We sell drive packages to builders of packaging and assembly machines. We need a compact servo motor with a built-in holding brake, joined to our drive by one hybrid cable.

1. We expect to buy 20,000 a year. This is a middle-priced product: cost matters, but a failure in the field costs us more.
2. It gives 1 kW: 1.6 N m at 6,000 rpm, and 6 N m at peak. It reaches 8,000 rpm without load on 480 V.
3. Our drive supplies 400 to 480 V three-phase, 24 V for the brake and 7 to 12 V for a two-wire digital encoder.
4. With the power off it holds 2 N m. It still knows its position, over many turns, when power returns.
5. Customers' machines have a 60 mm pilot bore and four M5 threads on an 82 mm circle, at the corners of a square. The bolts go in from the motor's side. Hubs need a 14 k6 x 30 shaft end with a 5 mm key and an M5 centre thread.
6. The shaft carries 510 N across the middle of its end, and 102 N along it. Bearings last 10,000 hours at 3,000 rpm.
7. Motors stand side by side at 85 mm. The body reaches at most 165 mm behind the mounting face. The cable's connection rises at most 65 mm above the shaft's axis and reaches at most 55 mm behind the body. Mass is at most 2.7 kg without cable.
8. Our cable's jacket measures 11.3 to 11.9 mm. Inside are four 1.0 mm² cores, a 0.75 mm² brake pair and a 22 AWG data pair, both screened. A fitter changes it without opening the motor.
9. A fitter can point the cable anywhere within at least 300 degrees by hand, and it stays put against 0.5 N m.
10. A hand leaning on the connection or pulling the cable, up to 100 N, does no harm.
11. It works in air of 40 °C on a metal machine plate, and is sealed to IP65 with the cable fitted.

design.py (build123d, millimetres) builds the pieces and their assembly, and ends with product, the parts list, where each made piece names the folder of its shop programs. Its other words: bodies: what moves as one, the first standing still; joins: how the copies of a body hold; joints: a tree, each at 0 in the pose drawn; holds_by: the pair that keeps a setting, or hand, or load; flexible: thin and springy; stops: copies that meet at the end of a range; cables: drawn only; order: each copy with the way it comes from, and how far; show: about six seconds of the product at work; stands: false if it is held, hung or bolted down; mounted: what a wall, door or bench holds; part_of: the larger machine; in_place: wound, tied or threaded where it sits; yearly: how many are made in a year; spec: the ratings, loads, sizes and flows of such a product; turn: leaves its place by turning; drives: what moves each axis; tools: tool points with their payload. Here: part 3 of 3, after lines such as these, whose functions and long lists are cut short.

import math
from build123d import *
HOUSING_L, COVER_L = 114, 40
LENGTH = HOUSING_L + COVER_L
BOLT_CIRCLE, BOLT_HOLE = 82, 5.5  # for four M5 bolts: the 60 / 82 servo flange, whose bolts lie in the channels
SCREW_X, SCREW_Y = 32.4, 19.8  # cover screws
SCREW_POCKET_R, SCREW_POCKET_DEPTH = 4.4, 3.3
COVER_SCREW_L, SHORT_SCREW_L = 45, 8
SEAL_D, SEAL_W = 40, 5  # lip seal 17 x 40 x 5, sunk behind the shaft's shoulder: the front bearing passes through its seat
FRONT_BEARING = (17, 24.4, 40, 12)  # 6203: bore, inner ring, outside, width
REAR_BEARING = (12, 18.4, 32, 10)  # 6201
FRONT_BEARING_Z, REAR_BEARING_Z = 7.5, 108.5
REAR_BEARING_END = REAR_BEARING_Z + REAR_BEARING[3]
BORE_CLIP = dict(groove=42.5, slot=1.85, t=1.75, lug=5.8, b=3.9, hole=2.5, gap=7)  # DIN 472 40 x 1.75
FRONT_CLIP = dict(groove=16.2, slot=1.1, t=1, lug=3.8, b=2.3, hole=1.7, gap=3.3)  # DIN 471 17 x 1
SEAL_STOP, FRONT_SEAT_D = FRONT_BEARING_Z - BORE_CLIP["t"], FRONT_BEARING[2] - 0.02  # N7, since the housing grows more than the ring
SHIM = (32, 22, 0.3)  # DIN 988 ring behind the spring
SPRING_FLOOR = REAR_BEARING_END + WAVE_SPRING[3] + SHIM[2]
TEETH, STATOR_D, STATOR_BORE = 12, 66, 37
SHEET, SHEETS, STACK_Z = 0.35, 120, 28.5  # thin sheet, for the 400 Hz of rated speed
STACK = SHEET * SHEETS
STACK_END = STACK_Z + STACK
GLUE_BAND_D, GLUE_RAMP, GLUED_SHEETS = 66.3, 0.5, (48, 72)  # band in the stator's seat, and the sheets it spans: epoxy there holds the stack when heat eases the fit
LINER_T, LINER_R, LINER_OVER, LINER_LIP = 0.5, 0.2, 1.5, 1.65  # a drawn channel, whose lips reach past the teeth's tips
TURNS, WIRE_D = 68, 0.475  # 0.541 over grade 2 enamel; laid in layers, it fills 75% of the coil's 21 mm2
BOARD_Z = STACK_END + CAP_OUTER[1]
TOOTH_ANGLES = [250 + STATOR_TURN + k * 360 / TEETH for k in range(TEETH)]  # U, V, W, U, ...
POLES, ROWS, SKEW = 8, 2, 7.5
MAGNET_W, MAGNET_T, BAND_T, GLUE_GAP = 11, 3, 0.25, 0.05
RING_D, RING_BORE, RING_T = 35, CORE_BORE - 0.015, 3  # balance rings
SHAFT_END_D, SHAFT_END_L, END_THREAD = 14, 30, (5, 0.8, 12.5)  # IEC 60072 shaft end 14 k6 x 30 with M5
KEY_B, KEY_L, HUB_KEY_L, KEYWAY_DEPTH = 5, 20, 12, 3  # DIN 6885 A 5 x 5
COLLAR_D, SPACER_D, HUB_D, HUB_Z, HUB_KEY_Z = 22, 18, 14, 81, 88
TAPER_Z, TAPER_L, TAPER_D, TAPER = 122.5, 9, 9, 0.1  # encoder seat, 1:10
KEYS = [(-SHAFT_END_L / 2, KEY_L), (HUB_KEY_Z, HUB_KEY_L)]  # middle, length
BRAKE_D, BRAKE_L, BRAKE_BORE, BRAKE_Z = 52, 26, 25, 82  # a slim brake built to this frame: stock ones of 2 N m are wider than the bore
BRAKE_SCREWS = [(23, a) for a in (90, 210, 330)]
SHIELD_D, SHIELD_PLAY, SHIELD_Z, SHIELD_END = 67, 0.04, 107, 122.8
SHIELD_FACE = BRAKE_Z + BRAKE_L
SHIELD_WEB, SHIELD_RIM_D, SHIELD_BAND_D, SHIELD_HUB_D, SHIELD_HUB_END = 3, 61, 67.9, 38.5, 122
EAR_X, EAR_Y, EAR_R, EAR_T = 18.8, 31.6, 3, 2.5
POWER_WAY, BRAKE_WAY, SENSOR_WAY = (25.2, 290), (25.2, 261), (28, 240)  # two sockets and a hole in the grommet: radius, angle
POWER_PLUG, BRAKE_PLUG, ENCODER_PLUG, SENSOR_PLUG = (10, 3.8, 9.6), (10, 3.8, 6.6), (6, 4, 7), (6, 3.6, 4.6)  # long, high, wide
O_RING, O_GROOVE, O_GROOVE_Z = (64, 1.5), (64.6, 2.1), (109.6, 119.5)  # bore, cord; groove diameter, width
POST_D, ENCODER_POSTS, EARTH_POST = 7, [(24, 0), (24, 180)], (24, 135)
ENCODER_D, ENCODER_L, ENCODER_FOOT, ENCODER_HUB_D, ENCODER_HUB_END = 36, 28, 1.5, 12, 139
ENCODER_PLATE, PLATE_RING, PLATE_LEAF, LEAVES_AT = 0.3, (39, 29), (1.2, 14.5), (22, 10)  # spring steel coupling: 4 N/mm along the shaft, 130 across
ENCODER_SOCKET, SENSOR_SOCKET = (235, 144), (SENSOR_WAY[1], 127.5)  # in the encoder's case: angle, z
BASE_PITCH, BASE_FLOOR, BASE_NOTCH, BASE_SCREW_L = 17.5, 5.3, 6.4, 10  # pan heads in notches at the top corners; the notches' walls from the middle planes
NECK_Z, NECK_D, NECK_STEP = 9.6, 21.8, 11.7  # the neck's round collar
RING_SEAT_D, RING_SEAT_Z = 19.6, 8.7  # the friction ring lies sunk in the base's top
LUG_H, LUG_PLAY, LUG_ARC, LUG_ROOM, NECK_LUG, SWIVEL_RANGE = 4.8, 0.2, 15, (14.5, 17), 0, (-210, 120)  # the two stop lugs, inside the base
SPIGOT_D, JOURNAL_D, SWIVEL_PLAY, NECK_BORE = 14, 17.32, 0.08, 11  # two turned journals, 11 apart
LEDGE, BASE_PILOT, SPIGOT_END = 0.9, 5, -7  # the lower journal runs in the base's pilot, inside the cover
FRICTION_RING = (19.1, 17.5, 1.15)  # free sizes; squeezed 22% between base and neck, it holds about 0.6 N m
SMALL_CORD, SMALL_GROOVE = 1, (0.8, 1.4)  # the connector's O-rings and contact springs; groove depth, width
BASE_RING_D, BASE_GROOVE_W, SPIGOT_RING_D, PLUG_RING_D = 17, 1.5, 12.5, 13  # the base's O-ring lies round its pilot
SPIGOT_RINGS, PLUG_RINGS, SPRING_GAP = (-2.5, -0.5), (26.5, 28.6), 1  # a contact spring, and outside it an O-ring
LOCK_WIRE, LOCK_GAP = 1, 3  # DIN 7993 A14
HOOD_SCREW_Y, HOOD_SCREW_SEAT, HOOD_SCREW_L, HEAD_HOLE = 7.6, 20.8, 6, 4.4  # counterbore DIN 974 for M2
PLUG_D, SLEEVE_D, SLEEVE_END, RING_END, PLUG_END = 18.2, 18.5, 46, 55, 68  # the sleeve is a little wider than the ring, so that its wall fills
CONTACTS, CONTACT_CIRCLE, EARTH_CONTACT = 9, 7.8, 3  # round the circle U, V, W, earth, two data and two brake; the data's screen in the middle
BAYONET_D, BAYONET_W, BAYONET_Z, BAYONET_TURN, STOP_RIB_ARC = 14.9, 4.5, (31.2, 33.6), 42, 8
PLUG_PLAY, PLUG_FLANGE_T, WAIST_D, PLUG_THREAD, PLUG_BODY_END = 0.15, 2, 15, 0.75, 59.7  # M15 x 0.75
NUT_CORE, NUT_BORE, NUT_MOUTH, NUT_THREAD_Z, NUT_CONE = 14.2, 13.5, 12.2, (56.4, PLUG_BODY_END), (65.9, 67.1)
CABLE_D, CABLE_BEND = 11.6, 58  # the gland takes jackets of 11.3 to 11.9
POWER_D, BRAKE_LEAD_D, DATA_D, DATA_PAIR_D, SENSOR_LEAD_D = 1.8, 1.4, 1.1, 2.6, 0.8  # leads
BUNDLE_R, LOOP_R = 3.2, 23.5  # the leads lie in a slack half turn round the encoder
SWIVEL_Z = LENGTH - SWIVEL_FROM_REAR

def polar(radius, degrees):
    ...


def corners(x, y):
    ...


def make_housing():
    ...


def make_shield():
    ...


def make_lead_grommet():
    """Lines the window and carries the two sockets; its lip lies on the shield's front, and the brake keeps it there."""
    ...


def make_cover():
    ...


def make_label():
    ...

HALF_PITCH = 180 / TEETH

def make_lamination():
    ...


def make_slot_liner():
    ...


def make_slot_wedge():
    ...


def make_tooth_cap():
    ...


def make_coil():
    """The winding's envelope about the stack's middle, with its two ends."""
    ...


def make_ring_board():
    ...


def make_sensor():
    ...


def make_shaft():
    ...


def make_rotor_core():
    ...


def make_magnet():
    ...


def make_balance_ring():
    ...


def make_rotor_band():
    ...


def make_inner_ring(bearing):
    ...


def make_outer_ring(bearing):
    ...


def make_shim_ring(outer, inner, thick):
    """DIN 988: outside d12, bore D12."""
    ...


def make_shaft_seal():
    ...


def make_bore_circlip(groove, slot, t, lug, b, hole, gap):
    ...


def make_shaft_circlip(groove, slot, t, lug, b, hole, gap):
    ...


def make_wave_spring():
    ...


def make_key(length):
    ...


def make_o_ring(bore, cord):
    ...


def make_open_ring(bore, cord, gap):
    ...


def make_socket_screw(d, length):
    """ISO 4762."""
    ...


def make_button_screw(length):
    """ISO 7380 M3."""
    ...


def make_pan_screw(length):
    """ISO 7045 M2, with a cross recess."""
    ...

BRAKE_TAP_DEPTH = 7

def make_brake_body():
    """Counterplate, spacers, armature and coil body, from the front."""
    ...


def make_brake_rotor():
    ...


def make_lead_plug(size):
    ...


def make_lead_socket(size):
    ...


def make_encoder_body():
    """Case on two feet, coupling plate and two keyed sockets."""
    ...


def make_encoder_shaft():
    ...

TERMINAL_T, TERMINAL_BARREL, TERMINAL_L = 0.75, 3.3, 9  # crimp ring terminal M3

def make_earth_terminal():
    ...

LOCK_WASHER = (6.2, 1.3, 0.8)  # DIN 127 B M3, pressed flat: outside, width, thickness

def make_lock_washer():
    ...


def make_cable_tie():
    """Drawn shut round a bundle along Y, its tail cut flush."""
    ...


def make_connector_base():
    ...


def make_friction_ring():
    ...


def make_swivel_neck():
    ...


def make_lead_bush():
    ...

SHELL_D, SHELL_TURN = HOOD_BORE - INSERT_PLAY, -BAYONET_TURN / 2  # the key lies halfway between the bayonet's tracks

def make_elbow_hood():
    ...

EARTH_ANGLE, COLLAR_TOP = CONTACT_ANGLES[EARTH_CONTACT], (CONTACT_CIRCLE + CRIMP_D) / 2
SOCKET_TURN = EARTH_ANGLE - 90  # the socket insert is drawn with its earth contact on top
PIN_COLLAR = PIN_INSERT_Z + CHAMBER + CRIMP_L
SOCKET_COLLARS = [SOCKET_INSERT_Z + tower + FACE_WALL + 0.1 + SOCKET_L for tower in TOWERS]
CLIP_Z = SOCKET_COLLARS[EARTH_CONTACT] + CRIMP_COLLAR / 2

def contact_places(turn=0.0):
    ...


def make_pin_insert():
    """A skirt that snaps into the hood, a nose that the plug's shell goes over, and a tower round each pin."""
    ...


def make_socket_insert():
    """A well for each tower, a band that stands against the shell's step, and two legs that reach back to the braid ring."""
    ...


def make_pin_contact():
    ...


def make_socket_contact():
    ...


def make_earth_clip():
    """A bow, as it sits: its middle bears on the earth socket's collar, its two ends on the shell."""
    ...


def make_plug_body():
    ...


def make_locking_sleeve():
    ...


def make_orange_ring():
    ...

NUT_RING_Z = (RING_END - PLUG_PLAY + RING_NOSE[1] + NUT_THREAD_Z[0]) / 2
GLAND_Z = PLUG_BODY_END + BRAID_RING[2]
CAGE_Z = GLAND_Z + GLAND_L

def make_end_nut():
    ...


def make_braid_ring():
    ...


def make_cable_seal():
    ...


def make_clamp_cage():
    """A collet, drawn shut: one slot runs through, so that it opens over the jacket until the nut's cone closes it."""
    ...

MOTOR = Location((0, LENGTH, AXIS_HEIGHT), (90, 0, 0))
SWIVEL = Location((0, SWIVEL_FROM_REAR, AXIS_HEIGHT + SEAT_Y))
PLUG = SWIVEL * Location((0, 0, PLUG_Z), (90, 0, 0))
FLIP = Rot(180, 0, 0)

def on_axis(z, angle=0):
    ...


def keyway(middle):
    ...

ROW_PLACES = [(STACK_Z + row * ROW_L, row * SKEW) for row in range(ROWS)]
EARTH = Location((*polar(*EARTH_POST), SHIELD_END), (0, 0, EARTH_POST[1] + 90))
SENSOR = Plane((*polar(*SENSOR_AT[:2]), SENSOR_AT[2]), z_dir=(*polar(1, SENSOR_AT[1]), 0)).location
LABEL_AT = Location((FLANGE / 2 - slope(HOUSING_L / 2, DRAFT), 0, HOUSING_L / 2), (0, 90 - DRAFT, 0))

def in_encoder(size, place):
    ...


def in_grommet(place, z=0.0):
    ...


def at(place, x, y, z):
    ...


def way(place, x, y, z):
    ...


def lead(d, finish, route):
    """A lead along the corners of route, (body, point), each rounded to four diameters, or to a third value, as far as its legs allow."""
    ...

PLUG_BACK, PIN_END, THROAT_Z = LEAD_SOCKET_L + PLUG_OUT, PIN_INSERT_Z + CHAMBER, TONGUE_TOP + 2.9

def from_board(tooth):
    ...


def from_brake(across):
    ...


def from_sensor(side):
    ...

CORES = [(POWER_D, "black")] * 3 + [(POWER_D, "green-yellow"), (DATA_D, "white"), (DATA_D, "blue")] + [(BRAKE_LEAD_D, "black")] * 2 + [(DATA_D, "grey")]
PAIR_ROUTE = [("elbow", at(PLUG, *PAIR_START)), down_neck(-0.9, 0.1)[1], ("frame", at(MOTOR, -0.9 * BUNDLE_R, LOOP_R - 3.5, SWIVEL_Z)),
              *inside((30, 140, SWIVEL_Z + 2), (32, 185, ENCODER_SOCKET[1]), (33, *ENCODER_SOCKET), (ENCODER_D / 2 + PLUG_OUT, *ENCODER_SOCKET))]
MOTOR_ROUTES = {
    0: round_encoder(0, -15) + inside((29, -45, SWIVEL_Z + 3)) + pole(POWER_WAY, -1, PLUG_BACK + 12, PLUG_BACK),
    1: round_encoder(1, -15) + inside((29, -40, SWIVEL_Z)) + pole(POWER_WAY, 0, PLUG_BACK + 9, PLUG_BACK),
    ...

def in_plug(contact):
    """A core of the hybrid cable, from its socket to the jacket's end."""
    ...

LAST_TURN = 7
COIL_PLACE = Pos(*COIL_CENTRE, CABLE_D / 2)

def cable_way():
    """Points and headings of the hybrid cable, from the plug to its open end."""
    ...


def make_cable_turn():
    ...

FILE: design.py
def names(piece, count, first=1):
    return [f"{piece}-{k}" for k in range(first, first + count)]


def put(copies, source, travel):
    return {"put": [copies] if isinstance(copies, str) else copies, "from": source, "travel": travel}


FRONT, REAR, UP, DOWN = [0, 1, 0], [0, -1, 0], [0, 0, 1], [0, 0, -1]
LAMINATIONS, CAPS = names("Lamination", SHEETS), names("Tooth cap", 2 * TEETH)
LINERS, WEDGES, COILS = (names(piece, TEETH) for piece in ("Slot liner", "Slot wedge", "Coil"))
MAGNETS, PINS, SOCKETS = names("Magnet", ROWS * POLES), names("Pin contact", CONTACTS), names("Socket contact", CONTACTS)
BRAKE = "spring-applied holding brake, 3 N m new, 2 N m hot and worn, 24 V 10 W, bore 14, 52 x 26"
ENCODER = "absolute multiturn encoder 36 x 28, 20 + 12 bit, two-wire link 7 to 12 V, with Pt1000 input and stator coupling"
BLACK, PLATED, ORANGE = "#1c1a1a paint", "#1c1a1a black nickel", "#f0641e plastic"

if __name__ == "__main__":
    lamination, liner, wedge, cap, coil = make_lamination(), make_slot_liner(), make_slot_wedge(), make_tooth_cap(), make_coil()
    core, magnet, balance_ring = make_rotor_core(), make_magnet(), make_balance_ring()
    cover_screw, button_screw, pan_screw = make_socket_screw(3, COVER_SCREW_L), make_button_screw(SHORT_SCREW_L), make_pan_screw(BASE_SCREW_L)
    o_ring, pin, socket = make_o_ring(*O_RING), make_pin_contact(), make_socket_contact()
    assembly = Compound(children=[
        MOTOR * make_housing(),  # Housing-1
        MOTOR * make_shield(),  # Rear shield-1
        on_axis(HOUSING_L) * make_cover(),  # Rear cover-1
        MOTOR * LABEL_AT * make_label(),  # Rating label-1
        *[MOTOR * Pos(x, y, LENGTH - SCREW_POCKET_DEPTH) * cover_screw for x, y in corners(SCREW_X, SCREW_Y)],  # Cover screw
        *[MOTOR * Pos(x, y, HOUSING_L + EAR_T) * button_screw for x, y in corners(EAR_X, EAR_Y)],  # Shield screw
        *[on_axis(z + O_GROOVE[1] / 2) * o_ring for z in O_GROOVE_Z],  # Joint O-ring
        on_axis(SEAL_STOP - SEAL_W) * make_shaft_seal(),  # Shaft seal-1
        on_axis(FRONT_BEARING_Z) * make_outer_ring(FRONT_BEARING),  # Front bearing outer-1
        on_axis(FRONT_BEARING_Z) * make_inner_ring(FRONT_BEARING),  # Front bearing inner-1
        on_axis(SEAL_STOP) * make_bore_circlip(**BORE_CLIP),  # Bore circlip-1
        on_axis(FRONT_BEARING_Z - FRONT_CLIP["t"]) * make_shaft_circlip(**FRONT_CLIP),  # Front circlip-1
        on_axis(REAR_BEARING_Z) * make_outer_ring(REAR_BEARING),  # Rear bearing outer-1
        on_axis(REAR_BEARING_Z) * make_inner_ring(REAR_BEARING),  # Rear bearing inner-1
        on_axis(REAR_BEARING_END) * make_wave_spring(),  # Wave spring-1
        on_axis(SPRING_FLOOR - SHIM[2]) * make_shim_ring(*SHIM),  # Shim-1
        *[on_axis(STACK_Z + k * SHEET, TOOTH_ANGLES[0]) * lamination for k in range(SHEETS)],  # Lamination
        *[on_axis(STACK_Z - LINER_OVER, a + HALF_PITCH) * liner for a in TOOTH_ANGLES],  # Slot liner
        *[on_axis(z, a) * side * cap for z, side in ((STACK_Z, FLIP), (STACK_END, Pos())) for a in TOOTH_ANGLES],  # Tooth cap
        *[on_axis(STACK_Z + STACK / 2, a) * coil for a in TOOTH_ANGLES],  # Coil
        *[on_axis(STACK_Z - LINER_OVER, a + HALF_PITCH) * wedge for a in TOOTH_ANGLES],  # Slot wedge
        MOTOR * SENSOR * make_sensor(),  # Winding sensor-1
        on_axis(BOARD_Z) * make_ring_board(),  # Ring board-1
        MOTOR * make_shaft(),  # Shaft-1
        keyway(KEYS[0][0]) * make_key(KEY_L),  # Drive key-1
        keyway(KEYS[1][0]) * make_key(HUB_KEY_L),  # Hub key-1
        *[on_axis(z) * balance_ring for z in (STACK_Z - RING_T, STACK_END)],  # Balance ring
        *[on_axis(z, a) * core for z, a in ROW_PLACES],  # Rotor core
        *[on_axis(z + 2 * GLUE_GAP, a + k * 360 / POLES) * magnet for z, a in ROW_PLACES for k in range(POLES)],  # Magnet
        on_axis(STACK_Z) * make_rotor_band(),  # Rotor band-1
        on_axis(BRAKE_Z) * make_brake_body(),  # Brake body-1
        on_axis(HUB_Z) * make_brake_rotor(),  # Brake rotor-1
        *[MOTOR * Pos(*polar(*p), SHIELD_FACE + SHIELD_WEB) * button_screw for p in BRAKE_SCREWS],  # Brake screw
        on_axis(SHIELD_END) * make_encoder_body(),  # Encoder body-1
        on_axis(TAPER_Z) * make_encoder_shaft(),  # Encoder shaft-1
        on_axis(ENCODER_HUB_END) * make_socket_screw(4, 16),  # Taper screw-1
        *[MOTOR * Pos(*polar(*p), SHIELD_END + ENCODER_PLATE) * button_screw for p in ENCODER_POSTS],  # Encoder screw
        in_encoder(ENCODER_PLUG, ENCODER_SOCKET) * make_lead_plug(ENCODER_PLUG),  # Encoder plug-1
        in_encoder(SENSOR_PLUG, SENSOR_SOCKET) * make_lead_plug(SENSOR_PLUG),  # Sensor plug-1
        MOTOR * EARTH * make_earth_terminal(),  # Earth terminal-1
        MOTOR * EARTH * Pos(0, 0, TERMINAL_T) * make_lock_washer(),  # Lock washer-1
        MOTOR * EARTH * Pos(0, 0, TERMINAL_T + LOCK_WASHER[2]) * button_screw,  # Earth screw-1
        on_axis(SHIELD_Z) * make_lead_grommet(),  # Lead grommet-1
        in_grommet(POWER_WAY) * make_lead_socket(POWER_PLUG),  # Power socket-1
        in_grommet(POWER_WAY, PLUG_BACK - POWER_PLUG[0]) * make_lead_plug(POWER_PLUG),  # Power plug-1
        in_grommet(BRAKE_WAY) * make_lead_socket(BRAKE_PLUG),  # Brake socket-1
        in_grommet(BRAKE_WAY, PLUG_BACK - BRAKE_PLUG[0]) * make_lead_plug(BRAKE_PLUG),  # Brake plug-1
        MOTOR * Pos(LOOP_R, 0, SWIVEL_Z) * make_cable_tie(),  # Cable tie-1
        SWIVEL * make_connector_base(),  # Connector base-1
        *[SWIVEL * Pos(x, y, BASE_FLOOR) * pan_screw for x, y in corners(BASE_PITCH / 2, BASE_PITCH / 2)],  # Base screw
        SWIVEL * Pos(0, 0, -SMALL_GROOVE[0] / 2) * make_o_ring(BASE_RING_D, SMALL_CORD),  # Base O-ring-1
        SWIVEL * Pos(0, 0, (RING_SEAT_Z + NECK_Z - FRICTION_RING[2]) / 2) * make_friction_ring(),  # Friction ring-1
        SWIVEL * make_swivel_neck(),  # Swivel neck-1
        SWIVEL * Pos(0, 0, SPIGOT_RINGS[0]) * make_open_ring(SPIGOT_RING_D, SMALL_CORD, SPRING_GAP),  # Swivel contact spring-1
        SWIVEL * Pos(0, 0, SPIGOT_RINGS[1]) * make_o_ring(SPIGOT_RING_D, SMALL_CORD),  # Spigot O-ring-1
        SWIVEL * Pos(0, 0, -BASE_PILOT - LOCK_WIRE / 2) * make_open_ring(SPIGOT_D - LOCK_WIRE, LOCK_WIRE, LOCK_GAP),  # Locking ring-1
        SWIVEL * Pos(0, 0, SPIGOT_END) * make_lead_bush(),  # Lead bush-1
        SWIVEL * make_elbow_hood(),  # Elbow hood-1
        SWIVEL * Pos(0, HOOD_SCREW_Y, HOOD_SCREW_SEAT) * make_socket_screw(2, HOOD_SCREW_L),  # Hood screw-1
        PLUG * make_pin_insert(),  # Pin insert-1
        *[PLUG * Pos(x, y, PIN_COLLAR) * FLIP * pin for x, y in contact_places()],  # Pin contact

        PLUG * Pos(0, 0, PLUG_RINGS[0]) * make_open_ring(PLUG_RING_D - 0.2, SMALL_CORD, SPRING_GAP),  # Plug contact spring-1
        PLUG * Pos(0, 0, PLUG_RINGS[1]) * make_o_ring(PLUG_RING_D, SMALL_CORD),  # Plug O-ring-1
        PLUG * Rot(0, 0, SOCKET_TURN) * make_socket_insert(),  # Socket insert-1
        *[PLUG * Pos(x, y, z) * socket for (x, y), z in zip(contact_places(), SOCKET_COLLARS)],  # Socket contact
        PLUG * Rot(0, 0, EARTH_ANGLE) * Location((COLLAR_TOP, 0, CLIP_Z), (0, 90, 0)) * make_earth_clip(),  # Earth clip-1
        PLUG * Rot(0, 0, SHELL_TURN) * make_plug_body(),  # Plug body-1
        PLUG * make_locking_sleeve(),  # Locking sleeve-1
        PLUG * Pos(0, 0, SLEEVE_END + PLUG_PLAY) * make_orange_ring(),  # Orange ring-1
        PLUG * make_braid_ring(),  # Braid ring-1
        PLUG * Pos(0, 0, GLAND_Z) * make_cable_seal(),  # Cable seal-1
        PLUG * Pos(0, 0, CAGE_Z) * make_clamp_cage(),  # Clamp cage-1
        PLUG * Pos(0, 0, NUT_RING_Z) * make_o_ring(WAIST_D, SMALL_CORD),  # Nut O-ring-1
        PLUG * make_end_nut(),  # End nut-1
        COIL_PLACE * make_cable_turn(),  # Hybrid cable-1
    ])

product = {
    "name": "Servo motor with hybrid cable",
    "yearly": 20000,
    "pieces": {
        "Housing": {"folder": "housing", "material": "aluminium A380", "finish": BLACK},
        "Rear shield": {"folder": "rear_shield", "material": "aluminium A380", "finish": "aluminium"},
        "Rear cover": {"folder": "rear_cover", "material": "aluminium A380", "finish": BLACK},
        "Lamination": {"folder": "lamination", "material": "electrical steel M270-35A", "finish": "grey steel"},
        "Slot liner": {"folder": "slot_liner", "material": "PPSU", "finish": "cream plastic"},
        "Slot wedge": {"folder": "slot_wedge", "material": "PPSU", "finish": "cream plastic"},
        "Tooth cap": {"folder": "tooth_cap", "material": "PPS-GF40", "finish": "black plastic"},
        "Ring board": {"folder": "ring_board", "material": "FR4", "finish": "green plastic"},
        "Shaft": {"folder": "shaft", "material": "steel C45", "finish": "bright steel"},
        "Rotor core": {"folder": "rotor_core", "material": "sintered steel", "finish": "grey steel"},  # plain iron powder, magnetically soft
        "Balance ring": {"folder": "balance_ring", "material": "brass C360", "finish": "brass"},
        "Lead grommet": {"folder": "lead_grommet", "material": "silicone", "finish": "grey rubber"},
        "Connector base": {"folder": "connector_base", "material": "zinc", "finish": PLATED},  # all five zinc castings are ZP5
        "Friction ring": {"folder": "friction_ring", "material": "rubber FKM", "finish": "black rubber"},
        "Swivel neck": {"folder": "swivel_neck", "material": "zinc", "finish": PLATED},
        "Lead bush": {"folder": "lead_bush", "material": "silicone", "finish": "grey rubber"},
        "Elbow hood": {"folder": "elbow_hood", "material": "zinc", "finish": PLATED},
        "Pin insert": {"folder": "pin_insert", "material": "PA6 V0", "finish": "grey plastic"},
        "Socket insert": {"folder": "socket_insert", "material": "PA6 V0", "finish": "grey plastic"},
        "Earth clip": {"folder": "earth_clip", "material": "phosphor bronze", "finish": "tin", "flexible": True},
        "Plug body": {"folder": "plug_body", "material": "zinc", "finish": "nickel",
                      "threads": [{"male": True, "d": WAIST_D, "pitch": PLUG_THREAD, "from": [0, 0, PLUG_BODY_END], "to": [0, 0, NUT_THREAD_Z[0]]}]},
        "Locking sleeve": {"folder": "locking_sleeve", "material": "PA6-GF30", "finish": "black plastic"},
        "Orange ring": {"folder": "orange_ring", "material": "PA6", "finish": ORANGE},
        "End nut": {"folder": "end_nut", "material": "zinc", "finish": BLACK,
                    "threads": [{"male": False, "d": WAIST_D, "pitch": PLUG_THREAD, "from": [0, 0, NUT_THREAD_Z[0]], "to": [0, 0, NUT_THREAD_Z[1]]}]},
        "Braid ring": {"folder": "braid_ring", "material": "brass C360", "finish": "brass"},
        "Cable seal": {"folder": "cable_seal", "material": "rubber FKM", "finish": "black rubber"},
        "Clamp cage": {"folder": "clamp_cage", "material": "PA6", "finish": "grey plastic"},
        "Coil": {"bought": f"enamelled copper wire {WIRE_D} mm, grade 2, class 180, {TURNS} turns", "material": "copper", "finish": "copper", "grams": 12.6},
        "Winding sensor": {"bought": "Pt1000 temperature sensor, sleeved, 2 x 4", "material": "epoxy", "finish": "white plastic", "grams": 0.03},
        "Magnet": {"bought": "NdFeB loaf magnet N42SH 20.8 x 11 x 3, coated", "material": "neodymium", "finish": "nickel", "grams": 4.7},
        "Rotor band": {"bought": "aramid cord, wetted with epoxy", "material": "aramid cord", "finish": "#c8a83c plastic", "grams": 1.5, "flexible": True},  # limp while it is wound, stiff once cured
        # Both bearings have non-contact seals and C3 clearance, 11 to 25 um, since their fits take up to 20 of it. They run hot, and are greased for life.
        "Front bearing outer": {"bought": "BEARING 6203 2RZ C3, polyurea grease for 150 C", "material": "bearing steel 100Cr6", "finish": "bright steel", "grams": 47},
        "Front bearing inner": {"bought": "BEARING 6203 2RZ C3, polyurea grease for 150 C", "material": "bearing steel 100Cr6", "finish": "bright steel", "grams": 18},
        "Rear bearing outer": {"bought": "BEARING 6201 2RZ C3, polyurea grease for 150 C", "material": "bearing steel 100Cr6", "finish": "bright steel", "grams": 27},
        "Rear bearing inner": {"bought": "BEARING 6201 2RZ C3, polyurea grease for 150 C", "material": "bearing steel 100Cr6", "finish": "bright steel", "grams": 10},
        "Shaft seal": {"bought": "rotary shaft seal 17 x 40 x 5, type A, FKM", "material": "rubber FKM", "finish": "black rubber", "grams": 10},
        "Bore circlip": {"bought": "bore circlip DIN 472 40 x 1.75, groove 42.5 x 1.85", "material": "spring steel", "finish": "blackened spring steel", "grams": 5, "flexible": True},
        "Front circlip": {"bought": "shaft circlip DIN 471 17 x 1, groove 16.2 x 1.1", "material": "spring steel", "finish": "blackened spring steel", "grams": 0.8, "flexible": True},
        "Wave spring": {"bought": "wave spring washer for bearing 6201, 31.6 x 26.4 x 0.4, 50 N", "material": "spring steel", "finish": "bright steel", "grams": 0.7, "flexible": True},
        "Shim": {"bought": "shim ring 22 x 32 x 0.3, steel, DIN 988", "material": "steel strip, cold rolled", "finish": "bright steel", "grams": 1},
        "Drive key": {"bought": "parallel key DIN6885 A 5 x 5 x 20, steel C45", "material": "steel C45", "finish": "bright steel", "grams": 3.7},
        "Hub key": {"bought": "parallel key DIN6885 A 5 x 5 x 12, steel C45", "material": "steel C45", "finish": "bright steel", "grams": 2.1},
        "Brake body": {"bought": BRAKE, "material": "mild steel S235", "finish": "zinc steel", "grams": 285,
                       "threads": [{"male": False, "d": 3, "pitch": 0.5, "from": [*polar(*p), BRAKE_L], "to": [*polar(*p), BRAKE_L - BRAKE_TAP_DEPTH]} for p in BRAKE_SCREWS]},
        "Brake rotor": {"bought": BRAKE, "material": "steel hub, lined disc", "finish": "dark grey steel", "grams": 60},
        "Encoder body": {"bought": ENCODER, "material": "aluminium case, stainless spring steel plate", "finish": "blue plastic", "grams": 60},
        "Encoder shaft": {"bought": ENCODER, "material": "stainless steel 303", "finish": "bright steel", "grams": 10},
        "Encoder plug": {"bought": "keyed crimp plug, 3 poles, 2 mm pitch", "material": "PA6", "finish": "white plastic", "grams": 0.3},
        "Sensor plug": {"bought": "keyed crimp plug, 2 poles, 2 mm pitch", "material": "PA6", "finish": "white plastic", "grams": 0.2},
        "Power socket": {"bought": "keyed crimp socket, 3 poles, 3 mm pitch, 600 V, 8.5 A", "material": "PA6 V0", "finish": "black plastic", "grams": 0.9},
        "Power plug": {"bought": "keyed crimp plug, 3 poles, 3 mm pitch, 600 V, 8.5 A", "material": "PA6 V0", "finish": "black plastic", "grams": 0.6},
        "Brake socket": {"bought": "keyed crimp socket, 2 poles, 3 mm pitch", "material": "PA6 V0", "finish": "white plastic", "grams": 0.7},
        "Brake plug": {"bought": "keyed crimp plug, 2 poles, 3 mm pitch", "material": "PA6 V0", "finish": "white plastic", "grams": 0.4},
        "Pin contact": {"bought": "turned crimp pin 1 mm, gold-plated, to 1.0 mm2, 10 A", "material": "brass C360", "finish": "gold", "grams": 0.19},
        "Socket contact": {"bought": "turned crimp socket 1 mm, gold-plated, to 1.0 mm2, 10 A", "material": "phosphor bronze", "finish": "gold", "grams": 0.17},
        "Swivel contact spring": {"bought": "canted coil contact spring, open ring 12.5 x 1, silver-plated", "material": "beryllium copper", "finish": "silver", "grams": 0.06, "flexible": True},
        "Plug contact spring": {"bought": "canted coil contact spring, open ring 12.8 x 1, silver-plated", "material": "beryllium copper", "finish": "silver", "grams": 0.06, "flexible": True},
        "Earth terminal": {"bought": "crimp ring terminal M3, bare, 0.5-1.5 mm2", "material": "copper, tinned", "finish": "tin", "grams": 0.4},
        "Locking ring": {"bought": "round wire snap ring DIN 7993 A14, on a shaft 14, wire 1", "material": "spring steel", "finish": "steel, oiled", "grams": 0.25, "flexible": True},
        "Rating label": {"bought": "self-adhesive polyester label 45 x 20", "material": "PET", "finish": "silver plastic", "grams": 0.2},
        "Lock washer": {"bought": "spring lock washer M3, DIN 127 B, 3.1 x 6.2 x 0.8", "material": "zinc steel", "finish": "zinc steel", "grams": 0.11},
        "Cable tie": {"bought": "cable tie 2.5 x 100, heat-stabilised nylon, 80 N", "material": "pa66", "finish": "natural white nylon", "grams": 0.3, "flexible": True},
        "Hybrid cable": {"bought": "hybrid servo cable 4 G 1.0 + (2 x 0.75) C + (2 x 22 AWG) C, 11.6 mm, 1,000 V", "material": "PVC", "finish": ORANGE, "grams": 60},
        "Joint O-ring": {"bought": "ORING 64x1.5", "material": "rubber FKM"},  # all O-rings are greased
        "Base O-ring": {"bought": "ORING 17x1", "material": "rubber FKM"},
        "Spigot O-ring": {"bought": "ORING 12.5x1", "material": "rubber FKM"},
        "Plug O-ring": {"bought": "ORING 13x1"},
        "Nut O-ring": {"bought": "ORING 15x1"},
        # Every screw is bought with a locking patch on its thread, but for the earth screw, which has its washer
        "Cover screw": {"bought": "ISO4762 M3x45", "finish": "stainless steel"},
        "Taper screw": {"bought": "ISO4762 M4x16"},
        **{name: {"bought": "ISO7380 M3x8"} for name in ("Shield screw", "Brake screw", "Encoder screw", "Earth screw")},
        "Base screw": {"bought": "ISO7045 M2x10", "finish": "blackened steel"},
        "Hood screw": {"bought": "ISO4762 M2x6", "finish": "blackened steel"},
    },
    "bodies": {
        "frame": ["Housing-1"],
        "rotor": ["Shaft-1", "Drive key-1", "Hub key-1", *names("Balance ring", 2), *names("Rotor core", ROWS), *MAGNETS, "Rotor band-1", "Front bearing inner-1",
                  "Rear bearing inner-1", "Front circlip-1", "Brake rotor-1", "Encoder shaft-1", "Taper screw-1"],
        "elbow": ["Swivel neck-1", "Swivel contact spring-1", "Spigot O-ring-1", "Locking ring-1", "Lead bush-1", "Elbow hood-1", "Hood screw-1", "Pin insert-1", *PINS,
                  "Plug contact spring-1", "Plug O-ring-1", "Socket insert-1", *SOCKETS, "Earth clip-1", "Plug body-1", "Locking sleeve-1", "Orange ring-1", "Braid ring-1",
                  "Cable seal-1", "Clamp cage-1", "Nut O-ring-1", "End nut-1"],
    },
    "joins": [
        *[[a, b, "weld"] for a, b in zip(LAMINATIONS, LAMINATIONS[1:])],  # laser seams in the four grooves
        # Shrink fit on two lands; the band between them is filled with heat-curing epoxy, which the hot housing cures.
        *[[sheet, "Housing-1", "glue" if k in range(*GLUED_SHEETS) else "press"] for k, sheet in enumerate(LAMINATIONS)],
        *[[coil, part, "glue"] for k, coil in enumerate(COILS) for part in (CAPS[k], CAPS[TEETH + k], LINERS[k], WEDGES[k])],  # impregnating resin
        *[[coil, "Ring board-1", "solder"] for coil in COILS],
        ["Winding sensor-1", "Coil-1", "glue"], ["Rating label-1", "Housing-1", "glue"],
        ["Front bearing outer-1", "Housing-1", "press"], ["Shaft seal-1", "Housing-1", "press"],
        *[[f"{use} plug-1", "Encoder body-1", "press"] for use in ("Encoder", "Sensor")],  # each plug latches in its socket
        *[[f"{use} socket-1", part, "press"] for use in ("Power", "Brake") for part in (f"{use} plug-1", "Lead grommet-1")],
        *[[part, "Shaft-1", "press"] for part in ("Front bearing inner-1", "Rear bearing inner-1", "Drive key-1", "Hub key-1", *names("Balance ring", 2), *names("Rotor core", ROWS))],
        *[[magnet, part, "glue"] for k, magnet in enumerate(MAGNETS) for part in (f"Rotor core-{k // POLES + 1}", "Rotor band-1")],
        ["Locking sleeve-1", "Elbow hood-1", "snap"],  # a bayonet that turns over two detents
        ["Lead bush-1", "Swivel neck-1", "press"], ["Pin insert-1", "Elbow hood-1", "snap"],
        ["Elbow hood-1", "Swivel neck-1", "glue"],  # liquid gasket on the seam's faces, which only seals: tongue and screw hold
        *[[pin, "Pin insert-1", "press"] for pin in PINS], *[[socket, "Socket insert-1", "press"] for socket in SOCKETS],  # each by its barb
    ],
    "joints": [
        {"name": "shaft", "type": "hinge", "on": "frame", "moves": "rotor", "at": MOTOR.position, "axis": FRONT},
        {"name": "swivel", "type": "hinge", "on": "frame", "moves": "elbow", "at": SWIVEL.position, "axis": UP, "range": SWIVEL_RANGE, "holds_by": ["Friction ring-1", "Swivel neck-1"]},
    ],
    "stops": [{"joint": "swivel", "at": end, "between": ["Swivel neck-1", "Connector base-1"]} for end in SWIVEL_RANGE],
    # 272 turns a phase give 0.77 N m/A with hot magnets and 3 ohms cold: 1.9 N m at stall on 2.5 A, 1.6 N m at 6,000 rpm on 2.15 A, 6 N m on 8.6 A;
    # 8,000 rpm without load on 480 V. At 1 kW it loses 60 W in copper, 21 in iron, 10 in the brake and 10 in seal and bearings: the case runs 60 to 75 K over the air.
    "drives": [{"joint": "shaft", "by": ["Coil-1", "Magnet-1"], "rated": 1.6, "peak": 6, "speed": 8000 * 6, "brake": True}],
    "tools": [{"on": "Shaft-1", "at": at(MOTOR, 0, 0, -SHAFT_END_L / 2), "payload_kg": 52}],
    # Rails, all from the drive in its cabinet, through the hybrid cable, the plug and the elbow:
    #   U, V, W   inverter, 3 x 400 to 480 V, 2.5 A, 8.6 A peak   1.0 mm2, contacts 1 to 3, by the power plug to the ring board and the twelve coils
    #   earth     protective conductor                            1.0 mm2, contact 4, to its own screw on the rear shield, and by the clip to the plug's shell
    #   encoder   feedback input, 7 to 12 V DC, 0.15 A            22 AWG twisted pair, contacts 5 and 6, in its own screen, contact 9, to the encoder's plug
    #   brake     brake output, 24 V DC, 0.42 A                   0.75 mm2 pair, contacts 7 and 8, by the brake plug to the brake's coil
    #   Pt1000    the encoder's sensor input, 1 mA                two leads from the end turns to the sensor plug
    # The outer braid and the brake pair's screen are clamped to the plug's shell. From there plated metal touches all round: by one contact spring to the hood,
    # by tongue and screw to the neck, by the other spring to the base, and on its bare seat to the cover. The data pair passes the encoder on the side away from the phases.
    # Fuses, current limit and stop circuit lie in the drive: it takes the torque off and drops the brake's supply, so that the brake closes.
    # The brake's leads end at its case, insulated from it; the plug's leads are the hybrid cable's own cores
    "cables": [
        {"d": CABLE_D, "finish": ORANGE, "through": cable_way()[:1 - LAST_TURN]},
        *[lead(d, f"{colour} plastic", route) for k, (d, colour) in enumerate(CORES) for route in (in_plug(k), MOTOR_ROUTES[k])],
        lead(DATA_PAIR_D, "grey plastic", PAIR_ROUTE),
        *[lead(POWER_D, "black plastic", from_board(tooth)) for tooth in range(3)],
        *[lead(BRAKE_LEAD_D, "black plastic", from_brake(across)) for across in (-0.5, 0.5)],
        *[lead(SENSOR_LEAD_D, "red plastic", from_sensor(side)) for side in (-1, 1)],
    ],
    "order": [
        {"group": "stator", "steps": [
            {"put": LAMINATIONS[:1]}, *[put(sheet, REAR, 5) for sheet in LAMINATIONS[1:]],
            put(LINERS, REAR, 50), put(CAPS[:TEETH], FRONT, 10), put(CAPS[TEETH:], REAR, 10), {"put": COILS, "in_place": "wound"},
            put(WEDGES, REAR, 50), put("Winding sensor-1", REAR, 10), put("Ring board-1", REAR, 10)]},
        {"group": "rotor", "steps": [
            {"put": ["Shaft-1"]}, *[put(part, REAR, 110) for part in ("Balance ring-1", *names("Rotor core", ROWS), "Balance ring-2")],
            *[put(magnet, way(MOTOR, *polar(1, ROW_PLACES[k // POLES][1] + k * 360 / POLES), 0), 10) for k, magnet in enumerate(MAGNETS)],
            {"put": ["Rotor band-1"], "in_place": "wound"}, put("Hub key-1", UP, 10)]},
        # Brake and rear bearing go into the shield on the bench; the closed brake holds its hub centred, and shuts bearing, spring and shim in.
        # Its leads are drawn through the grommet and take their socket; turning the brake to its screws draws their slack back.
        {"group": "shield", "steps": [
            {"put": ["Rear shield-1"]}, put("Joint O-ring-1", FRONT, 10), put("Joint O-ring-2", REAR, 10), put("Lead grommet-1", FRONT, 20),
            put("Shim-1", FRONT, 20), put("Wave spring-1", FRONT, 20), put(["Rear bearing outer-1", "Rear bearing inner-1"], FRONT, 20),
            put(["Brake body-1", "Brake rotor-1"], FRONT, 10), put(names("Brake screw", 3), REAR, 25), put("Brake socket-1", REAR, 10)]},
        # Cover and connector are built, wired and tested as a unit. The pins are crimped to their leads first, and the plugs clicked on last.
        {"group": "spigot", "steps": [{"put": ["Swivel neck-1"]}, *[put(part, DOWN, 21) for part in ("Friction ring-1", "Spigot O-ring-1", "Swivel contact spring-1", "Lead bush-1")]]},
        {"group": "pins", "steps": [{"put": ["Pin insert-1"]}, put(PINS, FRONT, 25)]},
        {"group": "hood", "steps": [{"put": ["Elbow hood-1"]}, put("@pins", REAR, 30), put("Plug contact spring-1", REAR, 20), put("Plug O-ring-1", REAR, 20)]},
        {"group": "cover", "steps": [
            {"put": ["Rear cover-1"]}, put("Base O-ring-1", UP, 5), put("Connector base-1", UP, 10), put(names("Base screw", 4), UP, 20),
            put("@spigot", UP, 20), {"put": ["Locking ring-1"], "path": [[0, 0, -15], [0, 35, 0]]}, put("@hood", REAR, 45), put("Hood screw-1", UP, 15)]},
        {"group": "sockets", "steps": [{"put": ["Socket insert-1"]}, put(SOCKETS, REAR, 30), put("Earth clip-1", way(PLUG, *polar(1, EARTH_ANGLE), 0), 5)]},
        {"group": "plug", "steps": [{"put": ["Plug body-1"]}, put("@sockets", REAR, 30)]},
        {"put": ["Housing-1"]},
        put("@stator", REAR, 100), put(["Front bearing outer-1", "Front bearing inner-1"], FRONT, 25), put("Bore circlip-1", FRONT, 15), put("@rotor", REAR, 150),
        put("Front circlip-1", FRONT, 40), put("Shaft seal-1", FRONT, 40), put("Drive key-1", UP, 10),
        # The shield is offered with its window over the stator's leads, which are drawn through and take their socket; turning it to its screws lays their slack round the brake.
        # The shaft is turned by its end until the hub finds its key; a sleeve then presses the rear bearing's inner ring home through the shield.
        put("@shield", REAR, 60), put(names("Shield screw", 4), REAR, 20), put("Power socket-1", REAR, 20),
        put(["Encoder body-1", "Encoder shaft-1"], REAR, 15), put("Taper screw-1", REAR, 30), put(names("Encoder screw", 2), REAR, 40),
        put("Earth terminal-1", REAR, 30), put("Lock washer-1", REAR, 30), put("Earth screw-1", REAR, 40), put(["Power plug-1", "Brake plug-1"], REAR, 35),
        *[put(f"{use} plug-1", way(MOTOR, *polar(1, angle), 0), 20) for use, (angle, _) in (("Sensor", SENSOR_SOCKET), ("Encoder", ENCODER_SOCKET))],
        {"put": ["Cable tie-1"], "in_place": "tied"}, put("@cover", REAR, 45), put(names("Cover screw", 4), REAR, 50),
        # The plug is built on the cable beforehand: nut, cage, seal and braid ring are threaded on, the insert is wired in the open, and the shell,
        # with sleeve and orange ring, is pushed over it. It is mated as a whole
        put("@plug", REAR, 20),
        {**put("Locking sleeve-1", REAR, 35), "turn": {"at": PLUG.position, "axis": REAR, "angle": -BAYONET_TURN}},
        *[put(part, REAR, 20) for part in ("Orange ring-1", "Nut O-ring-1", "Braid ring-1", "Cable seal-1", "Clamp cage-1", "End nut-1")],
        put("Rating label-1", [1, 0, 0], 10), put("Hybrid cable-1", [1, 0, 0], 120),
    ],
    "show": [{"move": {"shaft": 180}, "seconds": 0.8}, {"move": {"shaft": 90}, "seconds": 0.6}, {"move": {"shaft": 1440, "swivel": -40}, "seconds": 2},
             {"move": {"shaft": 720, "swivel": 20}, "seconds": 1.4}, {"move": {"shaft": 0, "swivel": 0}, "seconds": 1.4}],
    "stands": False, "mounted": ["Housing-1"], "part_of": "machine axis",
    "spec": {
        "grams": 2500,
        "volts": 400, "watts": 1000, "ip": 65,  # with the plug mated
        "mates": [["Housing-1", f"PCD {BOLT_CIRCLE}"], ["Shaft-1", "M5"]],
        "loads": [{"on": "Shaft-1", "newtons": 510, "way": DOWN, "at": at(MOTOR, 0, 0, -SHAFT_END_L / 2)},
                  {"on": "Shaft-1", "newtons": 102, "way": REAR, "at": at(MOTOR, 0, 0, -SHAFT_END_L)}, {"joint": "shaft", "newton_metres": 6},
                  {"on": "End nut-1", "newtons": 100, "way": DOWN, "at": at(PLUG, 0, 0, PLUG_BODY_END)}, {"joint": "swivel", "newtons": 100}],  # a hand on the plug
    },
}
